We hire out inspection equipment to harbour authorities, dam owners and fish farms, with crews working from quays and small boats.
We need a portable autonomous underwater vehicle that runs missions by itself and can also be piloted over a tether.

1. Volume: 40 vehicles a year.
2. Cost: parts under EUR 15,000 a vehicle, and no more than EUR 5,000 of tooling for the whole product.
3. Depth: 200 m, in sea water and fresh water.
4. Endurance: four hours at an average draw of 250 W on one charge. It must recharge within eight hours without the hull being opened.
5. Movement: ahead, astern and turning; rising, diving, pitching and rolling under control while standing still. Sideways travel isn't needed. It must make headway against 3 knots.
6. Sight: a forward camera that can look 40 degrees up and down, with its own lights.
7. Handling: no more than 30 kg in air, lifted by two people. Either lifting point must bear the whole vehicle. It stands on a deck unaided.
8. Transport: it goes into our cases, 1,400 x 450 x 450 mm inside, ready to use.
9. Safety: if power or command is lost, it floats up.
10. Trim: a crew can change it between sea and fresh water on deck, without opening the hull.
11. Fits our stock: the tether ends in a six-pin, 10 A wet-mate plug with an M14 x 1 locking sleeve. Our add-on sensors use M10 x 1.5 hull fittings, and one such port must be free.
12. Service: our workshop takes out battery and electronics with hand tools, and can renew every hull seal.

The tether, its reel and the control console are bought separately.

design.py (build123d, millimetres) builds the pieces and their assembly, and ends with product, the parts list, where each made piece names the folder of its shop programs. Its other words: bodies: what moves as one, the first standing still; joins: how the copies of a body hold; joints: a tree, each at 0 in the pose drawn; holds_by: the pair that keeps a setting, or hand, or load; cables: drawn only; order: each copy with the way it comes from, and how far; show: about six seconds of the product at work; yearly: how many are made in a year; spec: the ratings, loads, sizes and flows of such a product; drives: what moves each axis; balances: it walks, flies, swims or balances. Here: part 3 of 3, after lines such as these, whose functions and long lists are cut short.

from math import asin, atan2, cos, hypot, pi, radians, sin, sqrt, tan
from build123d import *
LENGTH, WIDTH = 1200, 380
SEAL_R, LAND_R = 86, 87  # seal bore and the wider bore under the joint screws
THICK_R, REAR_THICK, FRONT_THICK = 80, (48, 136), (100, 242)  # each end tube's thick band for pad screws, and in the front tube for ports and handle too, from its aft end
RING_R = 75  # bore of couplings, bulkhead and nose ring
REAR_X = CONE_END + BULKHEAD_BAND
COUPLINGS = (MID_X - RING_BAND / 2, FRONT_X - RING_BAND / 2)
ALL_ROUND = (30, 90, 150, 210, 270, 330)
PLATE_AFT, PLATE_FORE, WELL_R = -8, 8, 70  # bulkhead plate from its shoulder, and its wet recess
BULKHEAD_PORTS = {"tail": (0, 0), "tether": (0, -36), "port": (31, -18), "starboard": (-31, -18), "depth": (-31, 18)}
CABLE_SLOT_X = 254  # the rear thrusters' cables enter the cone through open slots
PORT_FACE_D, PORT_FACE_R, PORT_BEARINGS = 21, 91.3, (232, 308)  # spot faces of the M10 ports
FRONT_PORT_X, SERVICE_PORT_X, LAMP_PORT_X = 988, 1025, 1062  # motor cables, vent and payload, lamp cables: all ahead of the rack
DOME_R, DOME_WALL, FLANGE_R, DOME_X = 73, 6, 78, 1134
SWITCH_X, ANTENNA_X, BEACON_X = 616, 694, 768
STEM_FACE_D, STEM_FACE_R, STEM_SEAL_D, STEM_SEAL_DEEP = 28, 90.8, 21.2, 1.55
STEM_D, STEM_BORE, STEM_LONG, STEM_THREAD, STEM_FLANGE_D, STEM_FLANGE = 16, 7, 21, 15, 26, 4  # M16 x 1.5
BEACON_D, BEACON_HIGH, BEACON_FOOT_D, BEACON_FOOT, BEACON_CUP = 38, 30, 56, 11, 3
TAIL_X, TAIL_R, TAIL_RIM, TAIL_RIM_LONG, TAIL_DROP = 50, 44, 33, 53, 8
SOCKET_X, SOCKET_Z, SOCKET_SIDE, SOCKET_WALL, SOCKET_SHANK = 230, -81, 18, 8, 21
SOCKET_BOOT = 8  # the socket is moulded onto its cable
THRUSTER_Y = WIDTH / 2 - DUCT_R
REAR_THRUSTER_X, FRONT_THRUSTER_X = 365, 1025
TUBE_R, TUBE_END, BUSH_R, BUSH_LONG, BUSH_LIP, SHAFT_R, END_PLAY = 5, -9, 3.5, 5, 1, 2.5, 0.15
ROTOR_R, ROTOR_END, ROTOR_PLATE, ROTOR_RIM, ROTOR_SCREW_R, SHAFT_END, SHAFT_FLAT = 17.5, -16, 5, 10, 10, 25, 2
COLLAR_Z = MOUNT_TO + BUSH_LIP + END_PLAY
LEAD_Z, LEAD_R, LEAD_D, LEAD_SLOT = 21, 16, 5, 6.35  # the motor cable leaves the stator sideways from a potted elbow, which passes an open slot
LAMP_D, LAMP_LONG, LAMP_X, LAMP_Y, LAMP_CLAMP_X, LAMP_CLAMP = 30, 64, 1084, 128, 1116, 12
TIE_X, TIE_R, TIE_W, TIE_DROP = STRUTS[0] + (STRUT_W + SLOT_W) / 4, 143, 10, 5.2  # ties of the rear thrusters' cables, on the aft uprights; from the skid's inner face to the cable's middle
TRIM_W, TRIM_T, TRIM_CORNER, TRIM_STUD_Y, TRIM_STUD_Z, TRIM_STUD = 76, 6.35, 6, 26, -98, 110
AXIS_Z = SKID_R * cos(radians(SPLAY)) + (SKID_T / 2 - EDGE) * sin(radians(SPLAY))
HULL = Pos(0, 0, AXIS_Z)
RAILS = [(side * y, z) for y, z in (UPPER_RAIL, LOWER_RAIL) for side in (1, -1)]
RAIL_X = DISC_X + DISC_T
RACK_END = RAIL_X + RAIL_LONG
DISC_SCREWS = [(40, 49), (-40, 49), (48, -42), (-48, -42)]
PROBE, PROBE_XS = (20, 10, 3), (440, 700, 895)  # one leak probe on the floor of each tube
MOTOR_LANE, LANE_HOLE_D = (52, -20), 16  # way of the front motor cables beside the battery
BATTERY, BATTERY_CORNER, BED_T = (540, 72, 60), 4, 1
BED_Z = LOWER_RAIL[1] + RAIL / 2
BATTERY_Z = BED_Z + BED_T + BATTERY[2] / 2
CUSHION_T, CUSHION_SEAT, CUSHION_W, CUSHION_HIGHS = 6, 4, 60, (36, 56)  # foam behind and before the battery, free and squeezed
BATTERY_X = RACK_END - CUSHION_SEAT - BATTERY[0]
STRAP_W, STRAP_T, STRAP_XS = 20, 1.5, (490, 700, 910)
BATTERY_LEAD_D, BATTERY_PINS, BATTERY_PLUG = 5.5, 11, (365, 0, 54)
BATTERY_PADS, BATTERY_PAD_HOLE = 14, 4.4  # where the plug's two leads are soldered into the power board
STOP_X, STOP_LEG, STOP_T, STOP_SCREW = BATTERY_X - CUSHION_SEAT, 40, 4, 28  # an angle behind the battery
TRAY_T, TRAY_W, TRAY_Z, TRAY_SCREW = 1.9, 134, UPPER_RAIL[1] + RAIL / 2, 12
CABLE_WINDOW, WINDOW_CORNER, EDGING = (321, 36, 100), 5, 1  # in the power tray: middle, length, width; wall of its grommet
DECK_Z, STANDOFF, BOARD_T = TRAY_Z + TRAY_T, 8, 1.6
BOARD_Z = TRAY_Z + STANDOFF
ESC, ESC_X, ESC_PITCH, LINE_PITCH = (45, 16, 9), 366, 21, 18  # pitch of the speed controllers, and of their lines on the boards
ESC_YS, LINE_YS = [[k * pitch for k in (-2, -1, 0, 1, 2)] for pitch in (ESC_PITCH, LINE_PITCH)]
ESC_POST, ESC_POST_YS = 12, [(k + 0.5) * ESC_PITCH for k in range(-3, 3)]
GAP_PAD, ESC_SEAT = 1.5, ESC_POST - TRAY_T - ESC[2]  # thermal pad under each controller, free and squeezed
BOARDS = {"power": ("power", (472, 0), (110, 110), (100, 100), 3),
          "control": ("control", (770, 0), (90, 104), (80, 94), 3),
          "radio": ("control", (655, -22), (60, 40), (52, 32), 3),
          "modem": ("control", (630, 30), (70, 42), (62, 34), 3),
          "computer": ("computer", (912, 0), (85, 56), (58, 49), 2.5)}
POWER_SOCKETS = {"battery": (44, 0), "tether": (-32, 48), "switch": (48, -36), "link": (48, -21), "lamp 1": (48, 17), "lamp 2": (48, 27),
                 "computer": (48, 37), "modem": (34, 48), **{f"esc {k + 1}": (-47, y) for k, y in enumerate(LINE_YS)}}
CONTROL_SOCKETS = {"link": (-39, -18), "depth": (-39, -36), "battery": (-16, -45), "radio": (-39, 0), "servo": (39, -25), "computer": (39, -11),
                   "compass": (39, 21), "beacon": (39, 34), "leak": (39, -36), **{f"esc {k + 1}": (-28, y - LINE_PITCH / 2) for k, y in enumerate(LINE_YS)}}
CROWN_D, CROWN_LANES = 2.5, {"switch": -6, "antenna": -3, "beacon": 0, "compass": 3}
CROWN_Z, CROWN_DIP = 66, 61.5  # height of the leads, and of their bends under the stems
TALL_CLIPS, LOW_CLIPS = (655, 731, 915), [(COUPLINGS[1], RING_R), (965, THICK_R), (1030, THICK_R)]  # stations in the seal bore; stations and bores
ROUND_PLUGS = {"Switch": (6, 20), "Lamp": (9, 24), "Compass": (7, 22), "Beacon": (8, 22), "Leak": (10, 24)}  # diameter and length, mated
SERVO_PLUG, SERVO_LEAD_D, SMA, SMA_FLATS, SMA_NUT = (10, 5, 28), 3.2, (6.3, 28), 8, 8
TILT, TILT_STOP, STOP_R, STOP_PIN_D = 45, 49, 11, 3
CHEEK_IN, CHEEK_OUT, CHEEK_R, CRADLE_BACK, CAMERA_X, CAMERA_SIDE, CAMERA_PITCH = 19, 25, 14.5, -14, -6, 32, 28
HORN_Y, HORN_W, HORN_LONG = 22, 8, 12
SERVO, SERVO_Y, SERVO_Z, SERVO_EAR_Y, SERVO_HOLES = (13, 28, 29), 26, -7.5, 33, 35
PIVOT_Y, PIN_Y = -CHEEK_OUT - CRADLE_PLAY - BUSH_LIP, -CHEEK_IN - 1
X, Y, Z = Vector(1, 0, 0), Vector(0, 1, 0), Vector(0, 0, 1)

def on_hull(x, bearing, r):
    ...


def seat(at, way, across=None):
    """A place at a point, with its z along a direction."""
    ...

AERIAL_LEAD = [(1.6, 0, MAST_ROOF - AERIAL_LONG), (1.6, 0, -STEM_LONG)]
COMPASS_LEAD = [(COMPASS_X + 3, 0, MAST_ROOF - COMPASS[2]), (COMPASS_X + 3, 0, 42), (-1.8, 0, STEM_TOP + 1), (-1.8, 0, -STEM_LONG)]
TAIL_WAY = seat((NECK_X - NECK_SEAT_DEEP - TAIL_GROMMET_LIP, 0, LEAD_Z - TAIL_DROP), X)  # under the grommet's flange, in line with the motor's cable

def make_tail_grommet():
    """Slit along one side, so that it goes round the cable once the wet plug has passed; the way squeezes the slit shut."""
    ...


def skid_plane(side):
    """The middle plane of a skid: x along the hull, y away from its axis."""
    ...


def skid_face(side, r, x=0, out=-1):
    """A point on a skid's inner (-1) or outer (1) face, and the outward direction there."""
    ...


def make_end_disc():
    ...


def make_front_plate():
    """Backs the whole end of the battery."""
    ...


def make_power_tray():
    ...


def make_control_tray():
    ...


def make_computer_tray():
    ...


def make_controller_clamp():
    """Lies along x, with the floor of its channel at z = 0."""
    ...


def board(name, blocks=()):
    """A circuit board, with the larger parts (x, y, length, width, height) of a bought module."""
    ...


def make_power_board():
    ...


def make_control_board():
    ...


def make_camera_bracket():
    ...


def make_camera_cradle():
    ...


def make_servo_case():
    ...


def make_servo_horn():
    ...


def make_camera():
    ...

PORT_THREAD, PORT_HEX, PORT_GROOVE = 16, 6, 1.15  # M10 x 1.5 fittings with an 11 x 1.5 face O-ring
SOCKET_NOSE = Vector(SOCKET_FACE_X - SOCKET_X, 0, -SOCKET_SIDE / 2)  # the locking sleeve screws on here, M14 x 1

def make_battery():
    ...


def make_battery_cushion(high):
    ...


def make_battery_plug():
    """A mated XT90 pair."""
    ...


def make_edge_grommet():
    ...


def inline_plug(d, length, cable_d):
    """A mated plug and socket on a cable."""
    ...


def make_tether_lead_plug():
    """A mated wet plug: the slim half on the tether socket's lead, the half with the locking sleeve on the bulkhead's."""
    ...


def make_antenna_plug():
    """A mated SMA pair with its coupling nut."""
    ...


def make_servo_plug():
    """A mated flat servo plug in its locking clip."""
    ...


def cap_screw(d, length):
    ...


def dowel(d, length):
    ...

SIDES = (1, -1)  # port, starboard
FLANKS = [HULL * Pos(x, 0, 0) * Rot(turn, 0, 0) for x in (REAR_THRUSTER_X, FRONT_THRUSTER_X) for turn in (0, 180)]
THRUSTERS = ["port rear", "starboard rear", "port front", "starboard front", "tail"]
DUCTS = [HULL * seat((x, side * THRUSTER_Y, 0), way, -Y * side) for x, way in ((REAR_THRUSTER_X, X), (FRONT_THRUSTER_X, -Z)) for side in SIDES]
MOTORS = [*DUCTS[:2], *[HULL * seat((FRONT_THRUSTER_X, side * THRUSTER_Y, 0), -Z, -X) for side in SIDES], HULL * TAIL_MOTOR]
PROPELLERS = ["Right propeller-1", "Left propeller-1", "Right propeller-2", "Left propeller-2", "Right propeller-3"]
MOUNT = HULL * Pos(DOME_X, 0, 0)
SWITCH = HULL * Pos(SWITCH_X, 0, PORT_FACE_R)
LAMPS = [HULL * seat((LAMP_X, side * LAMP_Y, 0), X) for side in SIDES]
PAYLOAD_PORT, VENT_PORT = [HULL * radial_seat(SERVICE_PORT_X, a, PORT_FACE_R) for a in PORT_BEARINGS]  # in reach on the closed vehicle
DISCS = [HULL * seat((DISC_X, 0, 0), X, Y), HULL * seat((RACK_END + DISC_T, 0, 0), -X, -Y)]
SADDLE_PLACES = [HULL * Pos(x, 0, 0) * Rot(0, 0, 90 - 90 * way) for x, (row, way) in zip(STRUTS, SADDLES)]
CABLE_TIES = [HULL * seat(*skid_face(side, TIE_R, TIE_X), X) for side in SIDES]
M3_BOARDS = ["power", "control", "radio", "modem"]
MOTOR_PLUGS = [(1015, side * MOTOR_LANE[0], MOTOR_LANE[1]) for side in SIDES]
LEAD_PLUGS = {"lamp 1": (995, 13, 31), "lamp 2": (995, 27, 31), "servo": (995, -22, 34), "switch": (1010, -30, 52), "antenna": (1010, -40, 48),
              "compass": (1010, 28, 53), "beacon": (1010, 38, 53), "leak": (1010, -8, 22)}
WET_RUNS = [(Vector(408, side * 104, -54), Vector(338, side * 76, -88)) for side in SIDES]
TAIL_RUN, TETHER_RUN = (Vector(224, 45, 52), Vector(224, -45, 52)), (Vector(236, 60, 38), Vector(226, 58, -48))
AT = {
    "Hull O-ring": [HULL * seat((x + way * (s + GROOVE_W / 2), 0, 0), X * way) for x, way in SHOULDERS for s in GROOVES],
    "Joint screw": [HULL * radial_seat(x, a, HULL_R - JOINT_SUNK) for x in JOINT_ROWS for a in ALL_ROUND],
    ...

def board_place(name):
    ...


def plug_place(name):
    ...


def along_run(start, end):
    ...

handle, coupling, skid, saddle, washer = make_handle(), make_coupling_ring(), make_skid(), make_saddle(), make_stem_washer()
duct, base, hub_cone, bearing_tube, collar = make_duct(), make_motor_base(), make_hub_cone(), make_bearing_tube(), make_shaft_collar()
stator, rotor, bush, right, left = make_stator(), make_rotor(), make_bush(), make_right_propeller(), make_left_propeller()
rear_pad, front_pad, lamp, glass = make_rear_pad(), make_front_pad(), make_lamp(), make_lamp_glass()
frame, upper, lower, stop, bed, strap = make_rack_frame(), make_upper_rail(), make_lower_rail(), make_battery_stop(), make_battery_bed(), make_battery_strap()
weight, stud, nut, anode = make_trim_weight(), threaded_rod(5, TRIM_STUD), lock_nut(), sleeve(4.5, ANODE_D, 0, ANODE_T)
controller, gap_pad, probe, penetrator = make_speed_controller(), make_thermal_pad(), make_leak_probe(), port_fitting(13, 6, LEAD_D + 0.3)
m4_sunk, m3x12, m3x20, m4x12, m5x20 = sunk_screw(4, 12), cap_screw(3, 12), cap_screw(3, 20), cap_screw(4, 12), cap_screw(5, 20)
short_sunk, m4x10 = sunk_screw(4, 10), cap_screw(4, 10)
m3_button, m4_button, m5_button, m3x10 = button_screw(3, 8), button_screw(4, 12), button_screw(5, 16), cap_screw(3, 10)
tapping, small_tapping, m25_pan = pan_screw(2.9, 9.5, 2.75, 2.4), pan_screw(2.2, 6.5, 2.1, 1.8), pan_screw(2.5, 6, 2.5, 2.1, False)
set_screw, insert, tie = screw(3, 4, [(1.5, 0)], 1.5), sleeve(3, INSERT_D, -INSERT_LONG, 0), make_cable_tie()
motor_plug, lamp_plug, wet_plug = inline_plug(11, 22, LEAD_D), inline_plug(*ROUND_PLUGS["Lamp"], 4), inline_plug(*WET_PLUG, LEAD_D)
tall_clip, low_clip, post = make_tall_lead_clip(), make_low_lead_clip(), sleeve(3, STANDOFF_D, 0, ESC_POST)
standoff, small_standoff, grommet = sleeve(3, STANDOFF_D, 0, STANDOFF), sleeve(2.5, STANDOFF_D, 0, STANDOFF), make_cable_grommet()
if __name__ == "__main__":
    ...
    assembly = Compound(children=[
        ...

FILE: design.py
        HULL * TAIL_WAY * make_tail_grommet(),  # Tail grommet-1
        *[at * tapping for at in AT["Neck screw"]],  # Neck screw
        *[at * duct for at in DUCTS],  # Duct
        *[at * base for at in MOTORS[:4]],  # Motor base
        MOTORS[4] * base,  # Tail motor base-1
        *[at * hub_cone for at in MOTORS[:4]],  # Hub cone
        MOTORS[4] * hub_cone,  # Tail hub cone-1
        *[at * bearing_tube for at in MOTORS],  # Bearing tube
        *[at * bush for at in AT["Bush"]],  # Bush
        *[at * stator for at in MOTORS],  # Thruster stator
        *[at * rotor for at in MOTORS],  # Thruster rotor
        *[at * Pos(0, 0, COLLAR_Z) * collar for at in MOTORS],  # Shaft collar
        *[at * set_screw for at in AT["Collar screw"]],  # Collar screw
        *[at * right for at in MOTORS[0::2]],  # Right propeller
        *[at * left for at in MOTORS[1::2]],  # Left propeller
        *[at * m3_button for at in AT["Propeller screw"]],  # Propeller screw
        *[at * m3x20 for at in AT["Hub screw"]],  # Hub screw
        *[at * tapping for at in AT["Arm screw"]],  # Arm screw
        *[at * insert for at in AT["Insert"]],  # Insert
        *[at * rear_pad for at in FLANKS[:2]],  # Rear pad
        *[at * front_pad for at in FLANKS[2:]],  # Front pad
        *[at * m3x12 for at in AT["Duct screw"]],  # Duct screw
        *[at * m4x10 for at in AT["Pad screw with thread lock"]],  # Pad screw with thread lock
        *[at * lamp for at in LAMPS],  # Lamp
        *[at * glass for at in LAMPS],  # Lamp glass
        *[at * m3x12 for at in AT["Lamp screw"]],  # Lamp screw
        *[at * saddle for at in SADDLE_PLACES],  # Saddle
        *[at * m5x20 for at in AT["Saddle screw"]],  # Saddle screw
        *[HULL * Location(skid_plane(side)) * skid for side in SIDES],  # Skid
        *[at * m5_button for at in AT["Skid screw"]],  # Skid screw
        *[at * stud for at in AT["Trim stud"]],  # Trim stud
        *[at * weight for at in AT["Trim weight"]],  # Trim weight
        *[at * nut for at in AT["Trim nut"]],  # Trim nut
        *[at * tie for at in CABLE_TIES],  # Cable tie
        DISCS[0] * make_end_disc(),  # End disc-1
        DISCS[1] * make_front_plate(),  # Front plate-1
        *[DISCS[1] * Pos(side * MOTOR_LANE[0], MOTOR_LANE[1]) * grommet for side in SIDES],  # Cable grommet
        *[HULL * seat((x, 0, 0), X, Y) * frame for x in COUPLINGS],  # Rack frame
        *[HULL * Pos(RAIL_X, y, z) * upper for y, z in RAILS[:2]],  # Upper rail
        *[HULL * Pos(RAIL_X, y, z) * lower for y, z in RAILS[2:]],  # Lower rail
        *[at * m4_sunk for at in AT["Rail screw"]],  # Rail screw
        *[at * m4x12 for at in AT["Rack screw"]],  # Rack screw
        HULL * Pos(BATTERY_X + BATTERY[0] / 2, 0, BATTERY_Z) * make_battery(),  # Battery-1
        *[HULL * Pos(BATTERY_X, y, BED_Z) * bed for y, z in RAILS[2:]],  # Battery bed
        *[HULL * Pos(x, 0, 0) * strap for x in STRAP_XS],  # Battery strap
        HULL * Pos(STOP_X, -CUSHION_W / 2, BED_Z) * Rot(0, 0, 90) * stop,  # Battery stop-1
        HULL * Pos(STOP_X, 0, BED_Z + 2) * make_battery_cushion(CUSHION_HIGHS[0]),  # Battery cushion-1
        HULL * Pos(RACK_END - CUSHION_T, 0, BED_Z + 3) * make_battery_cushion(CUSHION_HIGHS[1]),  # Front cushion-1
        *[at * m4x12 for at in AT["Stop screw"]],  # Stop screw
        HULL * Pos(BATTERY_PLUG) * make_battery_plug(),  # Battery plug-1
        *[HULL * Pos(x, 0, 0) * probe for x in PROBE_XS],  # Leak probe
        HULL * Pos(0, 0, TRAY_Z) * make_power_tray(),  # Power tray-1
        HULL * Pos(CABLE_WINDOW[0], 0, TRAY_Z) * make_edge_grommet(),  # Edge grommet-1
        HULL * Pos(0, 0, TRAY_Z) * make_control_tray(),  # Control tray-1
        HULL * Pos(0, 0, TRAY_Z) * make_computer_tray(),  # Computer tray-1
        *[at * m3_button for at in AT["Tray screw with thread lock"]],  # Tray screw with thread lock
        *[at * standoff for at in AT["Standoff"]],  # Standoff
        *[at * small_standoff for at in AT["Computer standoff"]],  # Computer standoff
        *[at * gap_pad for at in AT["Thermal pad"]],  # Thermal pad
        *[at * controller for at in AT["Speed controller"]],  # Speed controller
        *[at * post for at in AT["Controller standoff"]],  # Controller standoff
        HULL * Pos(ESC_X, 0, TRAY_Z + ESC_POST) * Rot(0, 0, 90) * make_controller_clamp(),  # Controller clamp-1
        *[at * m3_button for at in AT["Controller screw"]],  # Controller screw
        board_place("power") * make_power_board(),  # Power board-1
        board_place("control") * make_control_board(),  # Control board-1
        board_place("radio") * board("radio", [(-8, 0, 24, 26, 4), (12, 10, 7, 7, 9), (25, 0, 8, 10, 6), (10, -15, 9, 8, 4)]),  # Radio module-1
        board_place("modem") * board("modem", [(-2, 0, 20, 30, 5), (-29, 0, 8, 14, 8), (25, 0, 20, 16, 13)]),  # Tether modem-1
        board_place("computer") * board("computer", [(-34, -18, 21, 16, 13.5), (-36, 1, 17, 13, 16), (-36, 19, 17, 13, 16), (12, -2, 18, 18, 8), (10, 24.5, 50, 5, 8)]),  # Mission computer-1
        *[at * m3_button for at in AT["Board screw"]],  # Board screw
        *[at * m25_pan for at in AT["Computer screw"]],  # Computer screw
        *[HULL * seat(at, X) * motor_plug for at in MOTOR_PLUGS],  # Motor plug
        *[plug_place(name) * lamp_plug for name in ("lamp 1", "lamp 2")],  # Lamp plug
        plug_place("switch") * inline_plug(*ROUND_PLUGS["Switch"], CROWN_D),  # Switch plug-1
        plug_place("compass") * inline_plug(*ROUND_PLUGS["Compass"], CROWN_D),  # Compass plug-1
        plug_place("beacon") * inline_plug(*ROUND_PLUGS["Beacon"], CROWN_D),  # Beacon plug-1
        plug_place("leak") * inline_plug(*ROUND_PLUGS["Leak"], 4),  # Leak plug-1
        plug_place("antenna") * make_antenna_plug(),  # Antenna plug-1
        plug_place("servo") * make_servo_plug(),  # Servo plug-1
        *[along_run(*run) * wet_plug for run in (*WET_RUNS, TAIL_RUN)],  # Thruster plug
        along_run(*TETHER_RUN) * make_tether_lead_plug(),  # Tether lead plug-1
        *[HULL * Pos(x, 0, SEAL_R) * tall_clip for x in TALL_CLIPS],  # Tall lead clip
        *[HULL * Pos(x, 0, r) * low_clip for x, r in LOW_CLIPS],  # Low lead clip
        MOUNT * make_camera_bracket(),  # Camera bracket-1
        *[at * m3x10 for at in AT["Bracket screw"]],  # Bracket screw
        MOUNT * make_servo_case(),  # Tilt servo-1
        MOUNT * make_servo_horn(),  # Servo horn-1
        *[at * small_tapping for at in AT["Servo screw"]],  # Servo screw
        MOUNT * make_camera_cradle(),  # Camera cradle-1
        MOUNT * seat((0, CHEEK_IN, 0), -Y) * cap_screw(2.5, 8),  # Horn screw-1
        MOUNT * seat((0, PIN_Y, 0), -Y) * dowel(2 * SHAFT_R, 14),  # Pivot pin-1
        MOUNT * seat((-STOP_R, PIN_Y, 0), -Y) * dowel(STOP_PIN_D, 12),  # Stop pin-1
        MOUNT * seat((CAMERA_X, 0, 0), X, Y) * make_camera(),  # Camera-1
        *[at * small_tapping for at in AT["Camera screw"]],  # Camera screw
    ])


# ================================================================ cables
def cable(d, colour, *corners, end_on="hull"):
    """A cable through corners in the hull's frame: bent at a little over three diameters inside, and in easy loops outside."""
    points = [Vector(c) for c in corners]
    ways = [(b - a).normalized() for a, b in zip(points, points[1:])]
    stations = [(points[0], ways[0])]
    for last, corner, following, before, after in zip(points, points[1:], points[2:], ways, ways[1:]):
        lead = max(3.2 * d * tan(radians(before.get_angle(after)) / 2), d)
        if hypot(corner.Y, corner.Z) > PORT_FACE_R + 20:
            lead = max(lead, 0.45 * min((corner - last).length, (following - corner).length, 50))
        stations += [(corner - before * lead, before), (corner + after * lead, after)]
    stations.append((points[-1], ways[-1]))
    through = [["hull", list(at + Z * AXIS_Z), list(way)] for at, way in stations]
    through[-1][0] = end_on
    return {"d": d, "finish": f"{colour} rubber", "through": through}


def socket_drop(name, sockets, socket, z, high=8):
    """From a socket on one of the two boards straight up to height z."""
    x, y = (a + b for a, b in zip(BOARDS[name][1], sockets[socket]))
    return [(x, y, BOARD_Z + BOARD_T + high), (x, y, z)]

def power(socket, z, high=8):
    return socket_drop("power", POWER_SOCKETS, socket, z, high)


def control(socket, z):
    return socket_drop("control", CONTROL_SOCKETS, socket, z, 6)


def through_port(x, side, outside, inside):
    bearing = PORT_BEARINGS[side > 0]
    return [on_hull(x, bearing, outside), on_hull(x, bearing, inside)]


ESC_AFT, ESC_FORE, ESC_Z = ESC_X - ESC[0] / 2, ESC_X + ESC[0] / 2, DECK_Z + ESC_SEAT + ESC[2] / 2
FRONT_CROWN_Z = CROWN_Z + THICK_R - RING_R  # the low clips in the front tube hold the leads higher


def along_skid(side, x):
    """Where a rear thruster's cable runs along a skid's inner face, through its tie."""
    at, out = skid_face(side, TIE_R, x)
    return at - out * TIE_DROP


def rear_motor_cables(side, run):
    x, y, (port_y, port_z), plug = REAR_THRUSTER_X + LEAD_Z, THRUSTER_Y - LEAD_R, BULKHEAD_PORTS["port"], (run[0] + run[1]) / 2
    loop = [along_skid(side, 340), along_skid(side, 282), (270, side * port_y, -120)]
    cone = [(at, side * port_y, z) for at, z in ((CABLE_SLOT_X, -84), (CABLE_SLOT_X, -66), (240, -48), (240, port_z), (324, port_z))]
    return [cable(LEAD_D, "black", (x, side * y, 0), (x, side * (y - 10), 0), (x + 22, side * (y - 22), -8), run[0], plug),
            cable(LEAD_D, "black", plug, run[1], *loop, *cone, (324, side * ESC_PITCH, ESC_Z), (ESC_AFT, side * ESC_PITCH, ESC_Z))]


def cone_cables(aft, run, fore):
    """From the tail thruster or the tether socket to its wet plug in the cone, and from there through the bulkhead to the rack."""
    plug = (run[0] + run[1]) / 2
    return [cable(LEAD_D, "black", *aft, run[0], plug), cable(LEAD_D, "black", plug, run[1], *fore)]


def front_motor_cables(side, plug):
    x, (y, z) = FRONT_THRUSTER_X - LEAD_R, plug[1:]
    outside = [(x, side * THRUSTER_Y, -LEAD_Z), (x - 10, side * THRUSTER_Y, -LEAD_Z), (x - 21, side * 143, -42)]
    loop = [(FRONT_PORT_X, side * 122, -92)]  # short, so that it doesn't hang, and clear of vent and payload port
    slack, lane = [(FRONT_PORT_X, side * 40, 14), (1050, y, 14), (1050, y, z)], side * 2 * ESC_PITCH
    return [cable(LEAD_D, "black", *outside, *loop, *through_port(FRONT_PORT_X, side, 132, 60), *slack, plug),
            cable(LEAD_D, "black", plug, (RACK_END, y, z), (390, y, z), (324, lane, z), (324, lane, ESC_Z), (ESC_AFT, lane, ESC_Z))]


def lamp_cables(side, socket):
    """The cable leaves the lamp's tail, so it is threaded through the clamp ahead of the lamp."""
    plug = x, y, z = LEAD_PLUGS[socket]
    return [cable(4, "black", (LAMP_X, side * LAMP_Y, 0), (LAMP_X - 14, side * LAMP_Y, 0), (LAMP_X - 14, side * LAMP_Y, -58), (LAMP_PORT_X + 4, side * 104, -94),
                  *through_port(LAMP_PORT_X, side, 120, 50), (x + 25, y, z), plug),
            cable(4, "black", plug, (960, y, z), (920, POWER_SOCKETS[socket][1], 49), *power(socket, 49)[::-1])]


def battery_leads(side, colour):
    """From the pack's aft face up through the tray's window to the plug, and on to the power board."""
    x, y, z = plug = Vector(BATTERY_PLUG) + Y * side * BATTERY_PINS / 2
    drop = [Vector(at) + Y * side * BATTERY_PADS / 2 for at in power("battery", z, 0)]
    return [cable(BATTERY_LEAD_D, colour, (BATTERY_X, 9 * side, -10), (314, 9 * side, -10), (314, y, z), plug),
            cable(BATTERY_LEAD_D, colour, plug, (x + 40, y, z), *drop[::-1])]


def crown_leads(name, start, turn_x, *aft):
    """From a fitting on the middle tube forward through the clips, in a loop to its plug, and from there aft on the rack."""
    plug = x, y, z = LEAD_PLUGS[name]
    lane = CROWN_LANES[name]
    forward = [(Vector(start[-1]).X + 13, lane, CROWN_Z), (TALL_CLIPS[-1] + 12, lane, CROWN_Z), (LOW_CLIPS[1][0] - 12, lane, FRONT_CROWN_Z),
               (turn_x, lane, FRONT_CROWN_Z), (turn_x, y, z)]
    return [cable(CROWN_D, "black", *start, *forward, plug), cable(CROWN_D, "black", plug, (x - 40, y, z), *aft)]


def from_stem(x, lead, aside):
    """Down through the potting of a stem, and round the bend under it."""
    inside = [Vector(x, 0, STEM_FACE_R) + Vector(at) for at in lead[:-1]]
    return [*inside, (x + lead[-1][0], 0, CROWN_DIP), (x + 13, aside, CROWN_DIP)]


def probe_lead(x, y, lift):
    """Taped along the keel and over the couplings, and up behind the nose to the plug that the three share."""
    plug, floor, dam = Vector(LEAD_PLUGS["leak"]) + Vector(0, y / 2, lift), 1.5 - SEAL_R, 2 - RING_R
    return cable(1.6, "blue", (x + PROBE[0] / 2, y, floor), (x + 20, y, floor), (x + 40, y, dam), (1080, y, dam), (1086, plug.Y, -30), (1086, plug.Y, plug.Z), plug)


# Supply rails
#   battery   25.2 V (21 to 29.4); its BMS opens above 45 A (70 A for 5 s), behind it a 60 A fuse: two 10 AWG leads and an XT90 plug (45 A, 90 A peak)
#             to the power board. The BMS reports the current to the control board, whose mixer holds the thrusters to 40 A in all, and 60 A for seconds.
#             Charged at 8 A through the tether socket, a 10 A fuse and an ideal diode
#   thruster  25.2 V, five lines with a 15 A fuse and a transistor each, live only while the power knob is on and the control board holds ARM high: XT30 sockets
#   switched  25.2 V, 5 A fuse, turned on by the power knob: both converters, and two lamps (0.8 A, each behind a 1.5 A fuse, dimmed by a pulse line from the control board)
#   12 V      1 A, from the power board: tether modem
#   5 V       3 A, from the power board: mission computer; by a 2 A fuse and the link cable the control board, and from there servo and radio
#   3.3 V     0.2 A, from the control board's regulator: controller, gyroscope, depth sensor, leak probes, the BMS's isolated data port
#   beacon    5 V, 0.2 A, behind a switch on the control board that limits it to 0.4 A; 1 k in both its data lines
#   mast      3.3 V, 1 mA, behind a switch that limits it to 50 to 100 mA: the compass, on an I2C bus of its own
#             A flooded or crushed beacon or mast so leaves controller, depth sensor, radio and computer running
# Drives and inputs
#   five thrusters  8 A rated, 12 A peak; 30 A sensorless speed controller that stops a fouled motor, three-core cable through a penetrator; throttle from the control board
#   tilt servo      5 V, 0.7 A stalled, own potentiometer; three-core lead from the control board
#   stop            the console's stop (by tether or radio) or the watchdog drops ARM, and the vehicle floats up; the power knob drops every rail
#   leak probes     one on the floor of each tube, wet at 0.03 litre; a leak, like a lost link, starts an ascent under thrust
#   radio           position and stop command by a serial line to the control board; WLAN by USB to the mission computer
# The tether's strength member is tied to the rear handle. Loops of slack let cone and nose be drawn off until their plugs are in reach.
cables = [
    *[half for side, run in zip(SIDES, WET_RUNS) for half in rear_motor_cables(side, run)],
    *[half for side, plug in zip(SIDES, MOTOR_PLUGS) for half in front_motor_cables(side, plug)],
    *cone_cables([(TAIL_X + LEAD_R, 0, LEAD_Z - TAIL_DROP), (140, 0, LEAD_Z - TAIL_DROP), (224, 0, 8), (224, 45, 14)], TAIL_RUN,
                 [(240, -50, 0), (240, 0, 0), (303, 0, 0), (330, 0, ESC_Z), (ESC_AFT, 0, ESC_Z)]),  # tail thruster
    *lamp_cables(-1, "lamp 1"), *lamp_cables(1, "lamp 2"), *battery_leads(1, "red"), *battery_leads(-1, "black"),
    *[cable(3.6, "red", (ESC_FORE, y, ESC_Z), (ESC_FORE + 13, y, ESC_Z), (ESC_FORE + 13, y, 45), *power(f"esc {n}", 45, 11)[::-1])
      for n, y in enumerate(ESC_YS, 1)],  # controller supply, twin lead
    *[cable(1.6, "white", (ESC_FORE, y - 5.5, ESC_Z), (ESC_FORE + 9, y - 5.5, ESC_Z), (ESC_FORE + 9, y - 5.5, 46), (500, lane, 46), (530, lane, 46), *control(f"esc {n}", 46)[::-1])
      for n, (y, lane) in enumerate(zip(ESC_YS, (-45, -27, -12, 12, 22)), 1)],  # throttle
    *cone_cables([(SOCKET_X, 0, SOCKET_Z + SOCKET_SHANK + SOCKET_BOOT), (SOCKET_X, 0, -14), (236, 24, 38)], TETHER_RUN,
                 [(238, 0, -36), (311, 0, -36), (311, 42, -20), (311, 42, 46), (400, 50, 46), *power("tether", 46, 10)[::-1]]),  # data pair and charge leads
    *crown_leads("switch", [(SWITCH_X, 0, PORT_FACE_R - PORT_THREAD), (SWITCH_X, 0, CROWN_Z), (SWITCH_X + 13, -4, CROWN_Z)], 1048,
                 (600, -30, 52), (550, -36, 52), *power("switch", 52)[::-1]),
    *crown_leads("antenna", from_stem(ANTENNA_X, AERIAL_LEAD, -2), 1058, (720, -40, 48), (667, -12, 48), (667, -12, BOARD_Z + BOARD_T + 9)),
    *crown_leads("compass", from_stem(ANTENNA_X, COMPASS_LEAD, 7), 1048, *control("compass", 53)[::-1]),
    *crown_leads("beacon", from_stem(BEACON_X, [(0, 0, BEACON_FOOT - BEACON_CUP), (0, 0, -STEM_LONG)], 0), 1058, *control("beacon", 53)[::-1]),
    cable(4, "grey", *power("link", 42), *control("link", 42)[::-1]),
    cable(2.5, "grey", (REAR_X + PLATE_AFT + PORT_THREAD, *BULKHEAD_PORTS["depth"]), (300, *BULKHEAD_PORTS["depth"]),
          (312, -42, 38), (380, -51, 38), (690, -51, 38), *control("depth", 38)[::-1]),
    cable(2.5, "grey", (BATTERY_X, -22, -8), (400, -22, -8), (370, -46, -8), (311, -46, -8), (311, -46, 30), (345, -57, 32), (700, -57, 32), *control("battery", 36)[::-1]),  # BMS data
    *[probe_lead(x, y, lift) for x, y, lift in zip(PROBE_XS, (-2, 2, 0), (-0.5, -0.5, 1))],
    cable(3.2, "blue", LEAD_PLUGS["leak"], (990, -8, 22), (965, -36, 33), *control("leak", 37)[::-1]),  # four cores
    cable(3.5, "red", *power("modem", 41), (572, 48, 41), (578, 30, 24), (597, 30, 24)),  # 12 V and the data pair
    cable(3, "red", *power("computer", 49), (850, 37, 49), (935, 24.5, 40), (935, 24.5, BOARD_Z + BOARD_T + 8)),
    cable(4, "blue", (665, 30, 26), (715, 30, 24), (715, -57, 24), (822, -57, 25), (822, -18, 27), (867.5, -18, 27)),  # Ethernet
    cable(3, "black", (665, -37, BOARD_Z + BOARD_T + 4), (665, -37, 43), (700, -49, 43), (845, -49, 43), (845, 19, 28), (867.5, 19, 28)),  # radio USB
    cable(2.5, "grey", *control("computer", 40), (860, 8, 41), (905, 24.5, 41), (905, 24.5, BOARD_Z + BOARD_T + 8)),
    cable(3.2, "grey", (684, -22, 23), (698, -22, 23), (706, -4, 38), *control("radio", 38)[::-1]),  # four cores
    cable(SERVO_LEAD_D, "grey", *control("servo", 44), (930, -26, 44), (960, -22, 34), LEAD_PLUGS["servo"]),  # three cores in a sheath
    cable(SERVO_LEAD_D, "grey", LEAD_PLUGS["servo"], (1020, -22, 34), (1084, -22, 54), (1084, 45, 40), (1084, 45, -26), (1110, 45, -26),
          (1120, 45, -34), (DOME_X, 45, -34), (DOME_X, 45, SERVO_Z - SERVO[2] / 2)),
    cable(3, "black", (867.5, 1, 28), (852, 1, 28), (852, 1, 50), (935, 1, 50), (960, 1, 38), (1072, 1, 38), (1072, -54, 38), (1072, -54, 0),
          (1072, 0, 0), (DOME_X + CAMERA_X - 4, 0, 0), end_on="camera"),  # camera USB
]


# ================================================================ product
def copies(name, *numbers):
    return [f"{name}-{n}" for n in numbers]


def put(copy, way=None, travel=60):
    names = [copy] if isinstance(copy, str) else copy
    return [{"put": names} if way is None else {"put": names, "from": list(way), "travel": travel}]


def z_of(place):
    return Plane(place).z_dir


def fit(name, first=0, count=None, travel=25):
    """Steps for a run of small parts, each along its own z."""
    places = AT[name]
    return [s for k in range(first, first + count if count else len(places)) for s in put(f"{name}-{k + 1}", z_of(places[k]), travel)]


def group(name, *steps):
    return [{"group": name, "steps": [s for some in steps for s in some]}]


def joint_screws(row):
    return fit("Joint screw", row * len(ALL_ROUND), len(ALL_ROUND))


def ports(first, count):
    return fit("Port O-ring", first, count) + fit("Penetrator", first, count)


def motor_unit(k):
    n, up = k + 1, z_of(MOTORS[k])
    return group(f"motor {n}", put(f"Bearing tube-{n}"), fit("Bush", 2 * k, 2), put([f"Thruster stator-{n}", f"Thruster rotor-{n}"], -up), put(f"Shaft collar-{n}", up),
                 fit("Collar screw", k, 1), put(PROPELLERS[k], -up), fit("Propeller screw", 2 * k, 2), put(f"Motor base-{n}" if k < 4 else "Tail motor base-1", up),
                 put(f"Hub cone-{n}" if k < 4 else "Tail hub cone-1", up), fit("Hub screw", 2 * k, 2))


def side_thruster(k):
    n, out = k + 1, Y * SIDES[k % 2]
    pad = f"{'Rear' if k < 2 else 'Front'} pad-{k % 2 + 1}"
    clamp = fit("Insert", 14 + k, 1) if k >= 2 else []
    return (motor_unit(k) + group(f"thruster {n}", put(f"Duct-{n}"), fit("Insert", 4 * k, 4), put(f"@motor {n}", z_of(MOTORS[k]), 80),
                                  fit("Arm screw", 4 * k, 4), put(pad, -out), clamp, fit("Duct screw", 4 * k, 4))
            + put(f"@thruster {n}", out) + fit("Pad screw with thread lock", 4 * k, 4))


def from_inside(copy, end, lift=-26):
    """Comes in at the aft (-1) or fore (1) end of a tube, and goes up on its stem or down on the floor."""
    return [{"put": [copy], "path": [[0, 0, lift], [220 * end, 0, 0]]}]


def tray_group(name, boards):
    seats = [fit("Standoff", 4 * M3_BOARDS.index(b), 4) + put(piece, Z) + fit("Board screw", 4 * M3_BOARDS.index(b), 4) for b, piece in boards]
    return [put(f"{name} tray-1"), fit("Controller standoff") if name == "Power" else [], *seats]


# Joint, saddle, skid and anode screws go in with zinc paste. Their seats and threads and the anodes' seats are masked in coating, so that they
# bond each tube, ring, saddle and skid to the anodes, under 1 ohm. The other machine screws and the stem nuts go in with medium thread lock.
# The bulkhead's four leads end outside in wet plugs, and are sealed and plugged to the rack on the bench, before the chassis goes in;
# the tail thruster and the tether socket are plugged to theirs as the cone goes on. The front thrusters' and lamps' cables are threaded
# through their penetrators, which are then tightened, and get their plugs through the open nose.
# The leads of switch, mast and beacon are drawn taut and pushed into their clips as each section is added, before the rack goes in.
# For service the nose comes off, the cable ties are undone, the plugs behind the nose and at the rear thrusters are pulled, and the rack is drawn aft with bulkhead and tail.
# The cone comes off with its six screws and two wet plugs, and no seal is opened.
order = [
    *group("power tray", *tray_group("Power", [("power", "Power board-1")]), put("Edge grommet-1", Z), fit("Thermal pad"),
           fit("Speed controller"), put("Controller clamp-1", Z), fit("Controller screw")),
    *group("control tray", *tray_group("Control", [("control", "Control board-1"), ("radio", "Radio module-1"), ("modem", "Tether modem-1")])),
    *group("computer tray", put("Computer tray-1"), fit("Computer standoff"), put("Mission computer-1", Z), fit("Computer screw")),
    *group("front plate", put("Front plate-1"), put("Front cushion-1", -X), put(copies("Cable grommet", 1, 2), X, 20)),
    *group("rack", put("End disc-1"), put(copies("Upper rail", 1, 2) + copies("Lower rail", 1, 2), X), fit("Rail screw", 0, 4),
           put("Battery stop-1", Z, 20), fit("Stop screw"), put("Battery cushion-1", X), put(copies("Battery bed", 1, 2), Z, 20),
           put("Rack frame-1", X, 450), put("Rack frame-2", X, 180), put("Battery-1", X, 600), put("@front plate", X), fit("Rail screw", 4, 4),
           [{"put": copies("Battery strap", 1, 2, 3), "in_place": "tied"}],
           put("@power tray", Z, 80), put("@control tray", Z, 80), put("@computer tray", Z, 80), fit("Tray screw with thread lock"), put("Battery plug-1", Z)),
    *group("chassis", put("Bulkhead-1"), fit("Hull O-ring", 0, 2), ports(4, 4), fit("Port O-ring", 8, 1), put("Depth sensor-1", -X), fit("Anode", 0, 1), fit("Anode screw", 0, 1),
           put("@rack", X), [{"put": [f"Rack screw-{n}"], "path": [[45, 0, 0], [0, 0, z]]} for n, (y, z) in enumerate(DISC_SCREWS, 1)]),
    *group("antenna", put("Antenna fin-1"), put(["Antenna element-1", "Compass-1"], -Z, 110), put("Antenna stem-1", -Z), fit("Fin screw"),
           [{"put": ["Mast potting-1"], "in_place": "poured"}]),
    *group("beacon", put("Beacon foot-1"), put("Beacon transducer-1", Z), [{"put": ["Beacon potting-1"], "in_place": "poured"}]),
    *put("Middle tube-1"), *fit("Port O-ring", 11, 1), *put(["Power switch-1", "Power knob-1"], Z), *from_inside("Switch nut-1", -1),
    *put(copies("Stem O-ring", 1, 2), Z), *put("@antenna", Z), *from_inside("Stem washer-1", -1), *from_inside("Stem nut-1", -1),
    *put("@beacon", Z), *from_inside("Stem washer-2", 1), *from_inside("Stem nut-2", 1), *from_inside("Leak probe-2", -1, 20),
    *from_inside("Tall lead clip-1", -1), *from_inside("Tall lead clip-2", 1),
    *group("aft coupling", put("Coupling ring-1"), fit("Hull O-ring", 2, 4)), *put("@aft coupling", -X), *joint_screws(2),
    *group("fore coupling", put("Coupling ring-2"), fit("Hull O-ring", 6, 4), from_inside("Low lead clip-1", 1)), *put("@fore coupling", X), *joint_screws(3),
    *group("rear tube", put("Rear tube-1"), put("Handle-1", Z), from_inside("Leak probe-1", 1, 20)), *put("@rear tube", -X), *joint_screws(1),
    *group("front tube", put("Front tube-1"), put("Handle-2", Z), from_inside("Leak probe-3", -1, 20), ports(0, 4), fit("Port O-ring", 9, 2),
           from_inside("Tall lead clip-3", -1), from_inside("Low lead clip-2", -1), from_inside("Low lead clip-3", 1),
           put("Vacuum vent valve-1", z_of(VENT_PORT)), put("Payload port plug-1", z_of(PAYLOAD_PORT))),
    *put("@front tube", X), *joint_screws(4), *put("@chassis", -X, 740), *joint_screws(0),
    *motor_unit(4), *group("tail", put("Tail-1"), put("@motor 5", Z, 90), fit("Arm screw", 16, 4), put("Tail grommet-1", X, 30)),
    *group("tail cone", put("Tail cone-1"), put("Buoyancy core-1", X, 150), put(["Tether socket-1", "Tether plug-1", "Locking sleeve-1"], -Z),
           [{"put": ["Socket nut-1"], "path": [[0, 0, 24], [50, 0, 0]]}], put("@tail", -X), fit("Neck screw")),
    *put(["Thruster plug-3", "Tether lead plug-1"], -X), *put("@tail cone", -X, 80), *fit("Cone screw"),
    *[s for k in range(4) for s in side_thruster(k)], *put(copies("Thruster plug", 1, 2), -Z, 120),
    *[s for n in (1, 2) for s in put([f"Lamp-{n}", f"Lamp glass-{n}"], X, 80)], *fit("Lamp screw"),
    *put(copies("Motor plug", 1, 2) + copies("Lamp plug", 1, 2) + [f"{name} plug-1" for name in ("Switch", "Compass", "Beacon", "Leak", "Antenna", "Servo")], X, 180),
    *group("camera mount", put("Camera bracket-1"), fit("Bush", 10, 1, 15), put(["Tilt servo-1", "Servo horn-1"], Y), fit("Servo screw"), put("Camera cradle-1", Z),
           [{"put": ["Horn screw-1"], "path": [[0, -12, 0], [40, 0, 0]]}], put(["Pivot pin-1", "Stop pin-1"], -Y, 20), put("Camera-1", X), fit("Camera screw")),
    *group("nose", put("Nose ring-1"), fit("Hull O-ring", 10, 2), put("@camera mount", -X, 90), fit("Bracket screw"),
           put("Dome O-ring-1", X), put("Dome-1", X), put("Dome clamp-1", X, 90), fit("Dome screw")),
    *put("@nose", X), *joint_screws(5),
    *put(copies("Saddle", 1, 2, 3, 4), -Z), *fit("Saddle screw"),
    *[s for n, side in enumerate(SIDES, 1) for s in put(f"Skid-{n}", skid_plane(side).y_dir)], *fit("Skid screw"),
    *fit("Anode", 1), *fit("Anode screw", 1), *fit("Trim stud"), *fit("Trim weight", travel=TRIM_STUD), *fit("Trim nut", travel=50),
    {"put": copies("Cable tie", 1, 2), "in_place": "tied"},
]

YELLOW, BLACK, ALUMINIUM = "#f6b21c paint", "#1e2024 paint", "aluminium 6061-T6"


def made(name, material, finish, folder=None, **more):
    return {name: {"folder": folder or name.lower().replace(" ", "_"), "material": material, "finish": finish, **more}}


def standard(size, *names, material="stainless steel 316"):
    return {name: {"bought": size, "material": material} for name in names}


def unit(name, bought, finish, material, grams, *threads):
    return {name: {"bought": bought, "finish": finish, "material": material, "grams": grams, **({"threads": list(threads)} if threads else {})}}


def thread(male, d, pitch, start, end):
    return {"male": male, "d": d, "pitch": pitch, "from": list(start), "to": list(end)}


PORT_M10 = thread(True, 10, 1.5, (0, 0, 0), (0, 0, -PORT_THREAD))
STEM_M16 = [thread(True, STEM_D, 1.5, (0, 0, STEM_THREAD - STEM_LONG), (0, 0, -STEM_LONG))]
MOTOR_NAME = "frameless flooded brushless outrunner motor 2816, 9 teeth, 12 magnets, vented rotor, sensorless, epoxy coated, 25 V 200 W"
SERVO_NAME = "metal-gear mini servo 5 V, 0.35 N m, 250:1, with potentiometer"
SWITCH_NAME = "rotary penetrator switch M10 with detent, 300 m, 30 V 1 A"
LAMP_NAME = "subsea LED lamp 2200 lm, 24 V (10 to 48) 20 W, 300 m"
TETHER_NAME = "wet-mate right-angle connector M12 x 1, 6 pins 10 A, 300 m, moulded onto a water-blocked cable, with dummy plug and locking sleeve"
POTTING_NAME = "two-part marine potting epoxy"
RPM = 3600
SPIGOTS = ["Bulkhead-1", *copies("Coupling ring", 1, 1, 2, 2), "Nose ring-1"]

product = {
    "name": "Portable autonomous underwater vehicle",
    "yearly": 40,
    "pieces": {
        **{k: v for name in ("Rear tube", "Middle tube", "Front tube", "Dome clamp", "Saddle") for k, v in made(name, ALUMINIUM, YELLOW).items()},
        **made("Handle", "aluminium 6061-T4", YELLOW),
        **{k: v for name in ("Tail", "Tail cone", "Rear pad", "Front pad") for k, v in made(name, "PA12", YELLOW).items()},
        # Printed pieces that aren't painted are dyed
        **{k: v for name in ("Duct", "Motor base", "Hub cone", "Right propeller", "Left propeller", "Camera bracket", "Camera cradle",
                             "Tall lead clip", "Low lead clip") for k, v in made(name, "PA12", "#1e2024 plastic").items()},
        **made("Tail hub cone", "PA12", "#f6b21c plastic", "hub_cone"), **made("Tail motor base", "PA12", "#f6b21c plastic", "motor_base"),
        **made("Antenna fin", "PA12", "#a81e36 paint"), **made("Antenna stem", ALUMINIUM, "aluminium", threads=STEM_M16),
        **made("Beacon foot", ALUMINIUM, BLACK, threads=STEM_M16),
        **made("Buoyancy core", "foam", "#d9cfa6 plastic"),  # rigid closed-cell polyurethane for 300 m
        **made("Skid", ALUMINIUM, "#b9bdbd paint"), **made("Shaft collar", "stainless steel 316", "stainless steel"),
        **made("Trim weight", "stainless steel 316", YELLOW), **made("Rack frame", "acetal (POM)", "white plastic"),
        **{k: v for name in ("Coupling ring", "Bulkhead", "Nose ring", "Bearing tube", "Stem washer", "Switch nut", "End disc", "Front plate", "Upper rail",
                             "Lower rail", "Battery stop", "Controller clamp") for k, v in made(name, ALUMINIUM, "aluminium").items()},
        **{k: v for name in ("Power tray", "Control tray", "Computer tray") for k, v in made(name, "aluminium 5052-H32", "aluminium").items()},
        **made("Power board", "FR4", "green plastic"), **made("Control board", "FR4", "green plastic"),
        **unit("Dome", "flanged optical dome port 146, cast acrylic, 300 m", "clear", "acrylic", 240),
        **unit("Thruster stator", MOTOR_NAME, "copper", "stainless steel 316", 58),
        **unit("Thruster rotor", MOTOR_NAME, "stainless steel", "stainless steel 316", 72,
               *[thread(False, 3, 0.5, (side * ROTOR_SCREW_R, 0, ROTOR_END), (side * ROTOR_SCREW_R, 0, ROTOR_END + ROTOR_PLATE)) for side in SIDES]),
        **unit("Bush", "flanged plain bearing bush 5 x 7 x 6, water-lubricated polymer", "#c8b98c plastic", "acetal (POM)", 0.2),
        **unit("Speed controller", "reversible sensorless speed controller 30 A, 7S, on a heat spreader, with MR30 motor socket", "blue plastic", ALUMINIUM, 18),
        **unit("Thermal pad", "soft silicone thermal gap pad 45 x 16 x 1.5", "grey rubber", "silicone", 3),
        **unit("Battery", "lithium-ion battery pack 7S12P 18650, 25.2 V 40 Ah 1008 Wh, with BMS protection (45 A, isolated SMBus), 60 A fuse and thermistor", "#2a62b8 plastic", "PVC", 4700),
        **unit("Mission computer", "single-board computer 85 x 56, 5 V 6 W, with USB and Ethernet", "green plastic", "FR4", 52),
        **unit("Tether modem", "power-line Ethernet modem module, 12 V 3 W", "green plastic", "FR4", 35),
        **unit("Radio module", "GNSS, data radio, WLAN and satellite module, 5 V 2 W, USB and serial, external antenna", "green plastic", "FR4", 30),
        **unit("Antenna element", "combined GNSS, data radio, WLAN and satellite antenna element 16 x 60, for potting", "black plastic", "PC", 16),
        **unit("Compass", "three-axis magnetic compass module, I2C, 3.3 V", "green plastic", "FR4", 1),
        **unit("Mast potting", POTTING_NAME, "black plastic", "resin", 22), **unit("Beacon potting", POTTING_NAME, "black plastic", "resin", 1),
        **unit("Beacon transducer", "potted acoustic beacon transducer 38, 5 V 1 W, 300 m", "#1e2024 plastic", "TPU", 60),
        **unit("Camera", "USB camera module 32 x 32, 8 MP, 1080p60, wide lens, 5 V 1 W", "black plastic", "FR4", 18),
        **unit("Tilt servo", SERVO_NAME, "black plastic", "PA6-GF30", 20),
        **unit("Servo horn", SERVO_NAME, "aluminium", ALUMINIUM, 2, thread(False, 2.5, 0.45, (0, HORN_Y, 0), (0, HORN_Y + 7, 0))),
        **unit("Lamp", LAMP_NAME, BLACK, ALUMINIUM, 95), **unit("Lamp glass", LAMP_NAME, "clear", "glass", 7),
        **unit("Penetrator", "cable penetrator M10 x 1.5 with compression seal for 4 to 5 mm cable, anodised, 300 m", BLACK, ALUMINIUM, 8, PORT_M10),
        **unit("Depth sensor", "depth sensor 30 bar, I2C, 3.3 V, M10 x 1.5", "stainless steel", "stainless steel 316", 22, PORT_M10),
        **unit("Vacuum vent valve", "vacuum test port and pressure relief valve M10 x 1.5", "#a81e36 paint", ALUMINIUM, 12, PORT_M10),
        **unit("Payload port plug", "blanking plug M10 x 1.5, anodised", BLACK, ALUMINIUM, 7, PORT_M10),
        **unit("Power switch", SWITCH_NAME, BLACK, ALUMINIUM, 10, PORT_M10), **unit("Power knob", SWITCH_NAME, BLACK, "acetal (POM)", 5),
        **unit("Tether socket", TETHER_NAME, "black rubber", "PA6-GF30", 35, thread(True, 12, 1, (0, 0, 2), (0, 0, SOCKET_SHANK)),
               thread(True, 14, 1, SOCKET_NOSE, SOCKET_NOSE - X * 10)),
        **unit("Tether plug", TETHER_NAME, "black rubber", "PA6-GF30", 12),
        **unit("Locking sleeve", TETHER_NAME, "#a81e28 plastic", "acetal (POM)", 3, thread(False, 14, 1, (0, 0, 0), (0, 0, 10))),
        **unit("Leak probe", "self-adhesive leak probe with sponge tip and plug, 3.3 V", "blue plastic", "ABS", 1),
        **unit("Motor plug", "keyed in-line plug and socket, 3 pins 15 A", "#e0b020 plastic", "PA6", 3),
        **unit("Switch plug", "keyed in-line plug and socket, 2 pins 1 A, shell 6", "#e07818 plastic", "PA6", 1),
        **unit("Lamp plug", "keyed in-line plug and socket, 3 pins 3 A, shell 9", "red plastic", "PA6", 2),
        **unit("Compass plug", "keyed in-line plug and socket, 4 pins 1 A, shell 7", "green plastic", "PA6", 2),
        **unit("Beacon plug", "keyed in-line plug and socket, 5 pins 1 A, shell 8", "white plastic", "PA6", 2),
        **unit("Leak plug", "keyed in-line plug and socket, 6 pins 1 A, shell 10", "blue plastic", "PA6", 3),
        **unit("Servo plug", "flat keyed servo plug and socket with locking clip, 3 pins 3 A", "black plastic", "PA6", 2),
        **unit("Antenna plug", "SMA in-line plug and jack, 50 ohm, crimped on RG316", "brass", "brass C360", 6),
        **unit("Tether lead plug", "keyed underwater in-line plug and socket with locking sleeve, 4 pins 10 A, 300 m, moulded onto the cable", "black rubber", "PA6-GF30", 16),
        **unit("Thruster plug", "keyed wet-mate in-line plug and socket, 3 pins 15 A, 300 m, moulded onto the cable", "black rubber", "PA6-GF30", 20),
        **unit("Battery plug", "XT90 in-line plug and socket, 45 A, 90 A peak", "#e0b020 plastic", "PA6", 15),
        **unit("Edge grommet", "adhesive-lined rubber grommet edging for 2 mm sheet, cut to length", "black rubber", "rubber NBR", 2),
        **unit("Cable grommet", "push-in rubber grommet for a 16 hole in 5 plate, bore 10", "black rubber", "rubber NBR", 2),
        **unit("Tail grommet", "split push-in rubber grommet for a 16 hole and a 5 cable, flange 20", "black rubber", "rubber EPDM", 2),
        **unit("Battery cushion", "self-adhesive foam pad 60 x 36 x 6", "black rubber", "foam", 2),
        **unit("Front cushion", "self-adhesive foam pad 60 x 56 x 6", "black rubber", "foam", 3),
        **unit("Battery bed", "self-adhesive rubber strip 10 x 1, cut to length", "black rubber", "rubber EPDM", 7),
        **unit("Battery strap", "hook-and-loop battery strap 20 x 300", "black plastic", "fabric", 6),
        **unit("Cable tie", "hook-and-loop cable tie 10 x 150, nylon", "black plastic", "fabric", 1),
        **unit("Anode", "sacrificial zinc anode, disc 30 x 5", "zinc", "zinc", 25),
        **standard("ORING 165x3.55", "Hull O-ring", material="rubber NBR"), **standard("ORING 140x2.65", "Dome O-ring", material="rubber NBR"),
        **standard("ORING 11x1.5", "Port O-ring", material="rubber NBR"), **standard("ORING 16x2", "Stem O-ring", material="rubber NBR"),
        **standard("ISO10642 M4x10", "Joint screw"), **standard("ISO10642 M4x12", "Rail screw"), **standard("ISO4762 M3x12", "Dome screw", "Duct screw", "Lamp screw"),
        **standard("ISO4762 M3x20", "Hub screw"), **standard("ISO4762 M3x10", "Bracket screw"), **standard("ISO4762 M2.5x8", "Horn screw"),
        **standard("ISO4762 M4x10", "Pad screw with thread lock"), **standard("ISO4762 M4x12", "Rack screw", "Stop screw", "Anode screw"),
        **standard("ISO4762 M5x20", "Saddle screw"), **standard(f"ROD M5x{TRIM_STUD}", "Trim stud"), **standard("ISO7040 M5", "Trim nut"),
        **standard("ISO7380 M3x8", "Propeller screw", "Tray screw with thread lock", "Fin screw", "Board screw", "Controller screw"), **standard("ISO7045 M2.5x6", "Computer screw"),
        **standard("ISO7380 M4x12", "Cone screw"), **standard("ISO7380 M5x16", "Skid screw"), **standard("ISO4026 M3x4", "Collar screw"),
        **standard("TAPPING 2.9x9.5", "Arm screw", "Neck screw"), **standard("TAPPING 2.2x6.5", "Servo screw", "Camera screw"),
        **standard("ISO4035 M16x1.5", "Stem nut"), **standard("ISO4032 M12x1", "Socket nut"), **standard("INSERT M3x6", "Insert"),
        **standard("STANDOFF M3x8", "Standoff"), **standard(f"STANDOFF M3x{ESC_POST}", "Controller standoff"), **standard("STANDOFF M2.5x8", "Computer standoff"),
        **standard("ISO2338 5x14", "Pivot pin"), **standard("ISO2338 3x12", "Stop pin"),
    },
    "bodies": {
        "hull": ["Middle tube-1"],
        **{f"{name} rotor": [f"Thruster rotor-{n}", f"Shaft collar-{n}", f"Collar screw-{n}", PROPELLERS[n - 1],
                             *copies("Propeller screw", 2 * n - 1, 2 * n)] for n, name in enumerate(THRUSTERS, 1)},
        "camera": ["Camera cradle-1", "Servo horn-1", "Horn screw-1", "Pivot pin-1", "Stop pin-1", "Camera-1", *copies("Camera screw", 1, 2, 3, 4)],
        "knob": ["Power knob-1"],
    },
    "joins": [
        ["Handle-1", "Rear tube-1", "weld"], ["Handle-2", "Front tube-1", "weld"],  # TIG fillets round the legs, before the tubes are bored
        *[["Mast potting-1", f"{name}-1", "glue"] for name in ("Antenna stem", "Antenna fin", "Antenna element", "Compass")],
        *[[f"Beacon {name}-1", "Beacon foot-1", "glue"] for name in ("transducer", "potting")], ["Buoyancy core-1", "Tail cone-1", "glue"],  # epoxy
        *[[f"{size} lead clip-{n}", wall, "glue"] for size, walls in (("Tall", ["Middle tube-1"] * 2 + ["Front tube-1"]), ("Low", ["Coupling ring-2"] + ["Front tube-1"] * 2))
          for n, wall in enumerate(walls, 1)],  # epoxy
        *[[f"Hull O-ring-{k + 1}", SPIGOTS[k // 2], "press"] for k in range(12)],  # stretched into its groove
        *[[f"Thruster stator-{n}", f"Bearing tube-{n}", "glue"] for n in range(1, 6)],  # epoxy; the lead through the flange keys it
        *[[f"Bush-{k + 1}", f"Bearing tube-{k // 2 + 1}", "press"] for k in range(10)],  # the bushes are also captive between collar and rotor
        *[[f"Insert-{k + 1}", f"Duct-{k // 4 + 1}" if k < 16 else f"Front pad-{k - 15}", "press"] for k in range(18)],  # knurled, and set with heat
        *[[f"Lamp-{n}", f"Front pad-{n}", "clamp"] for n in (1, 2)],
        *[[f"Standoff-{k + 1}", "Power tray-1" if k < 4 else "Control tray-1", "press"] for k in range(16)],  # self-clinching
        *[[f"Computer standoff-{n}", "Computer tray-1", "press"] for n in range(1, 5)],  # self-clinching
        *[[f"Controller standoff-{k + 1}", "Power tray-1", "press"] for k in range(len(ESC_POST_YS))],  # self-clinching
        ["Edge grommet-1", "Power tray-1", "glue"], ["Battery cushion-1", "Battery stop-1", "glue"], ["Front cushion-1", "Front plate-1", "glue"],  # by their own adhesive
        *[[f"Battery bed-{n}", f"Lower rail-{n}", "glue"] for n in (1, 2)],
        *[[f"Leak probe-{n}", f"{name} tube-1", "glue"] for n, name in enumerate(("Rear", "Middle", "Front"), 1)],
        *[[f"Battery strap-{n}", held, "tie"] for n in (1, 2, 3) for held in ("Battery-1", "Lower rail-1", "Lower rail-2")],
        *[[f"Cable tie-{n}", f"Skid-{n}", "tie"] for n in (1, 2)],
        ["Pivot pin-1", "Camera cradle-1", "glue"], ["Stop pin-1", "Camera cradle-1", "glue"],
    ],
    "joints": [
        *[{"name": f"{name} thruster", "type": "hinge", "on": "hull", "moves": f"{name} rotor", "at": list(at.position), "axis": list(z_of(at))}
          for name, at in zip(THRUSTERS, MOTORS)],
        {"name": "camera tilt", "type": "hinge", "on": "hull", "moves": "camera", "at": list(MOUNT.position), "axis": [0, 1, 0], "range": [-TILT, TILT]},
        {"name": "power", "type": "hinge", "on": "hull", "moves": "knob", "at": list(SWITCH.position), "axis": [0, 0, 1],
         "range": [0, 90], "holds_by": ["Power switch-1", "Power knob-1"]},
    ],
    "drives": [
        *[{"joint": f"{name} thruster", "by": [f"Thruster stator-{n}", f"Thruster rotor-{n}"], "rated": 0.4, "peak": 0.6, "speed": 6 * RPM}
          for n, name in enumerate(THRUSTERS, 1)],
        {"joint": "camera tilt", "by": ["Tilt servo-1", "Servo horn-1"], "rated": 0.2, "peak": 0.35, "speed": 60},
    ],
    "balances": True,
    "cables": cables,
    "order": order,
    "show": [
        {"move": {"power": 90}, "seconds": 0.5},
        {"light": True, "move": {"camera tilt": TILT}, "seconds": 1},
        {"move": {"port front thruster": 1080, "starboard front thruster": -1080, "tail thruster": -1080, "camera tilt": -TILT}, "seconds": 2, "steady": True},
        {"move": {"port rear thruster": 1440, "starboard rear thruster": -1440, "camera tilt": 0}, "seconds": 2, "steady": True},
        {"move": {"port rear thruster": 2160, "starboard rear thruster": -720, "port front thruster": 360, "starboard front thruster": -360,
                  "tail thruster": -360}, "seconds": 1.2, "steady": True},
    ],
    "spec": {"size": [LENGTH, WIDTH, 400], "grams": 30000, "depth_m": 200, "volts": 25.2, "watts": 250, "run_hours": 4, "ip": 68, "use": "outdoor, wet, salt water",
             "loads": [{"on": handle, "newtons": 300, "way": [0, 0, 1]} for handle in copies("Handle", 1, 2)]},  # either handle bears the whole vehicle
}
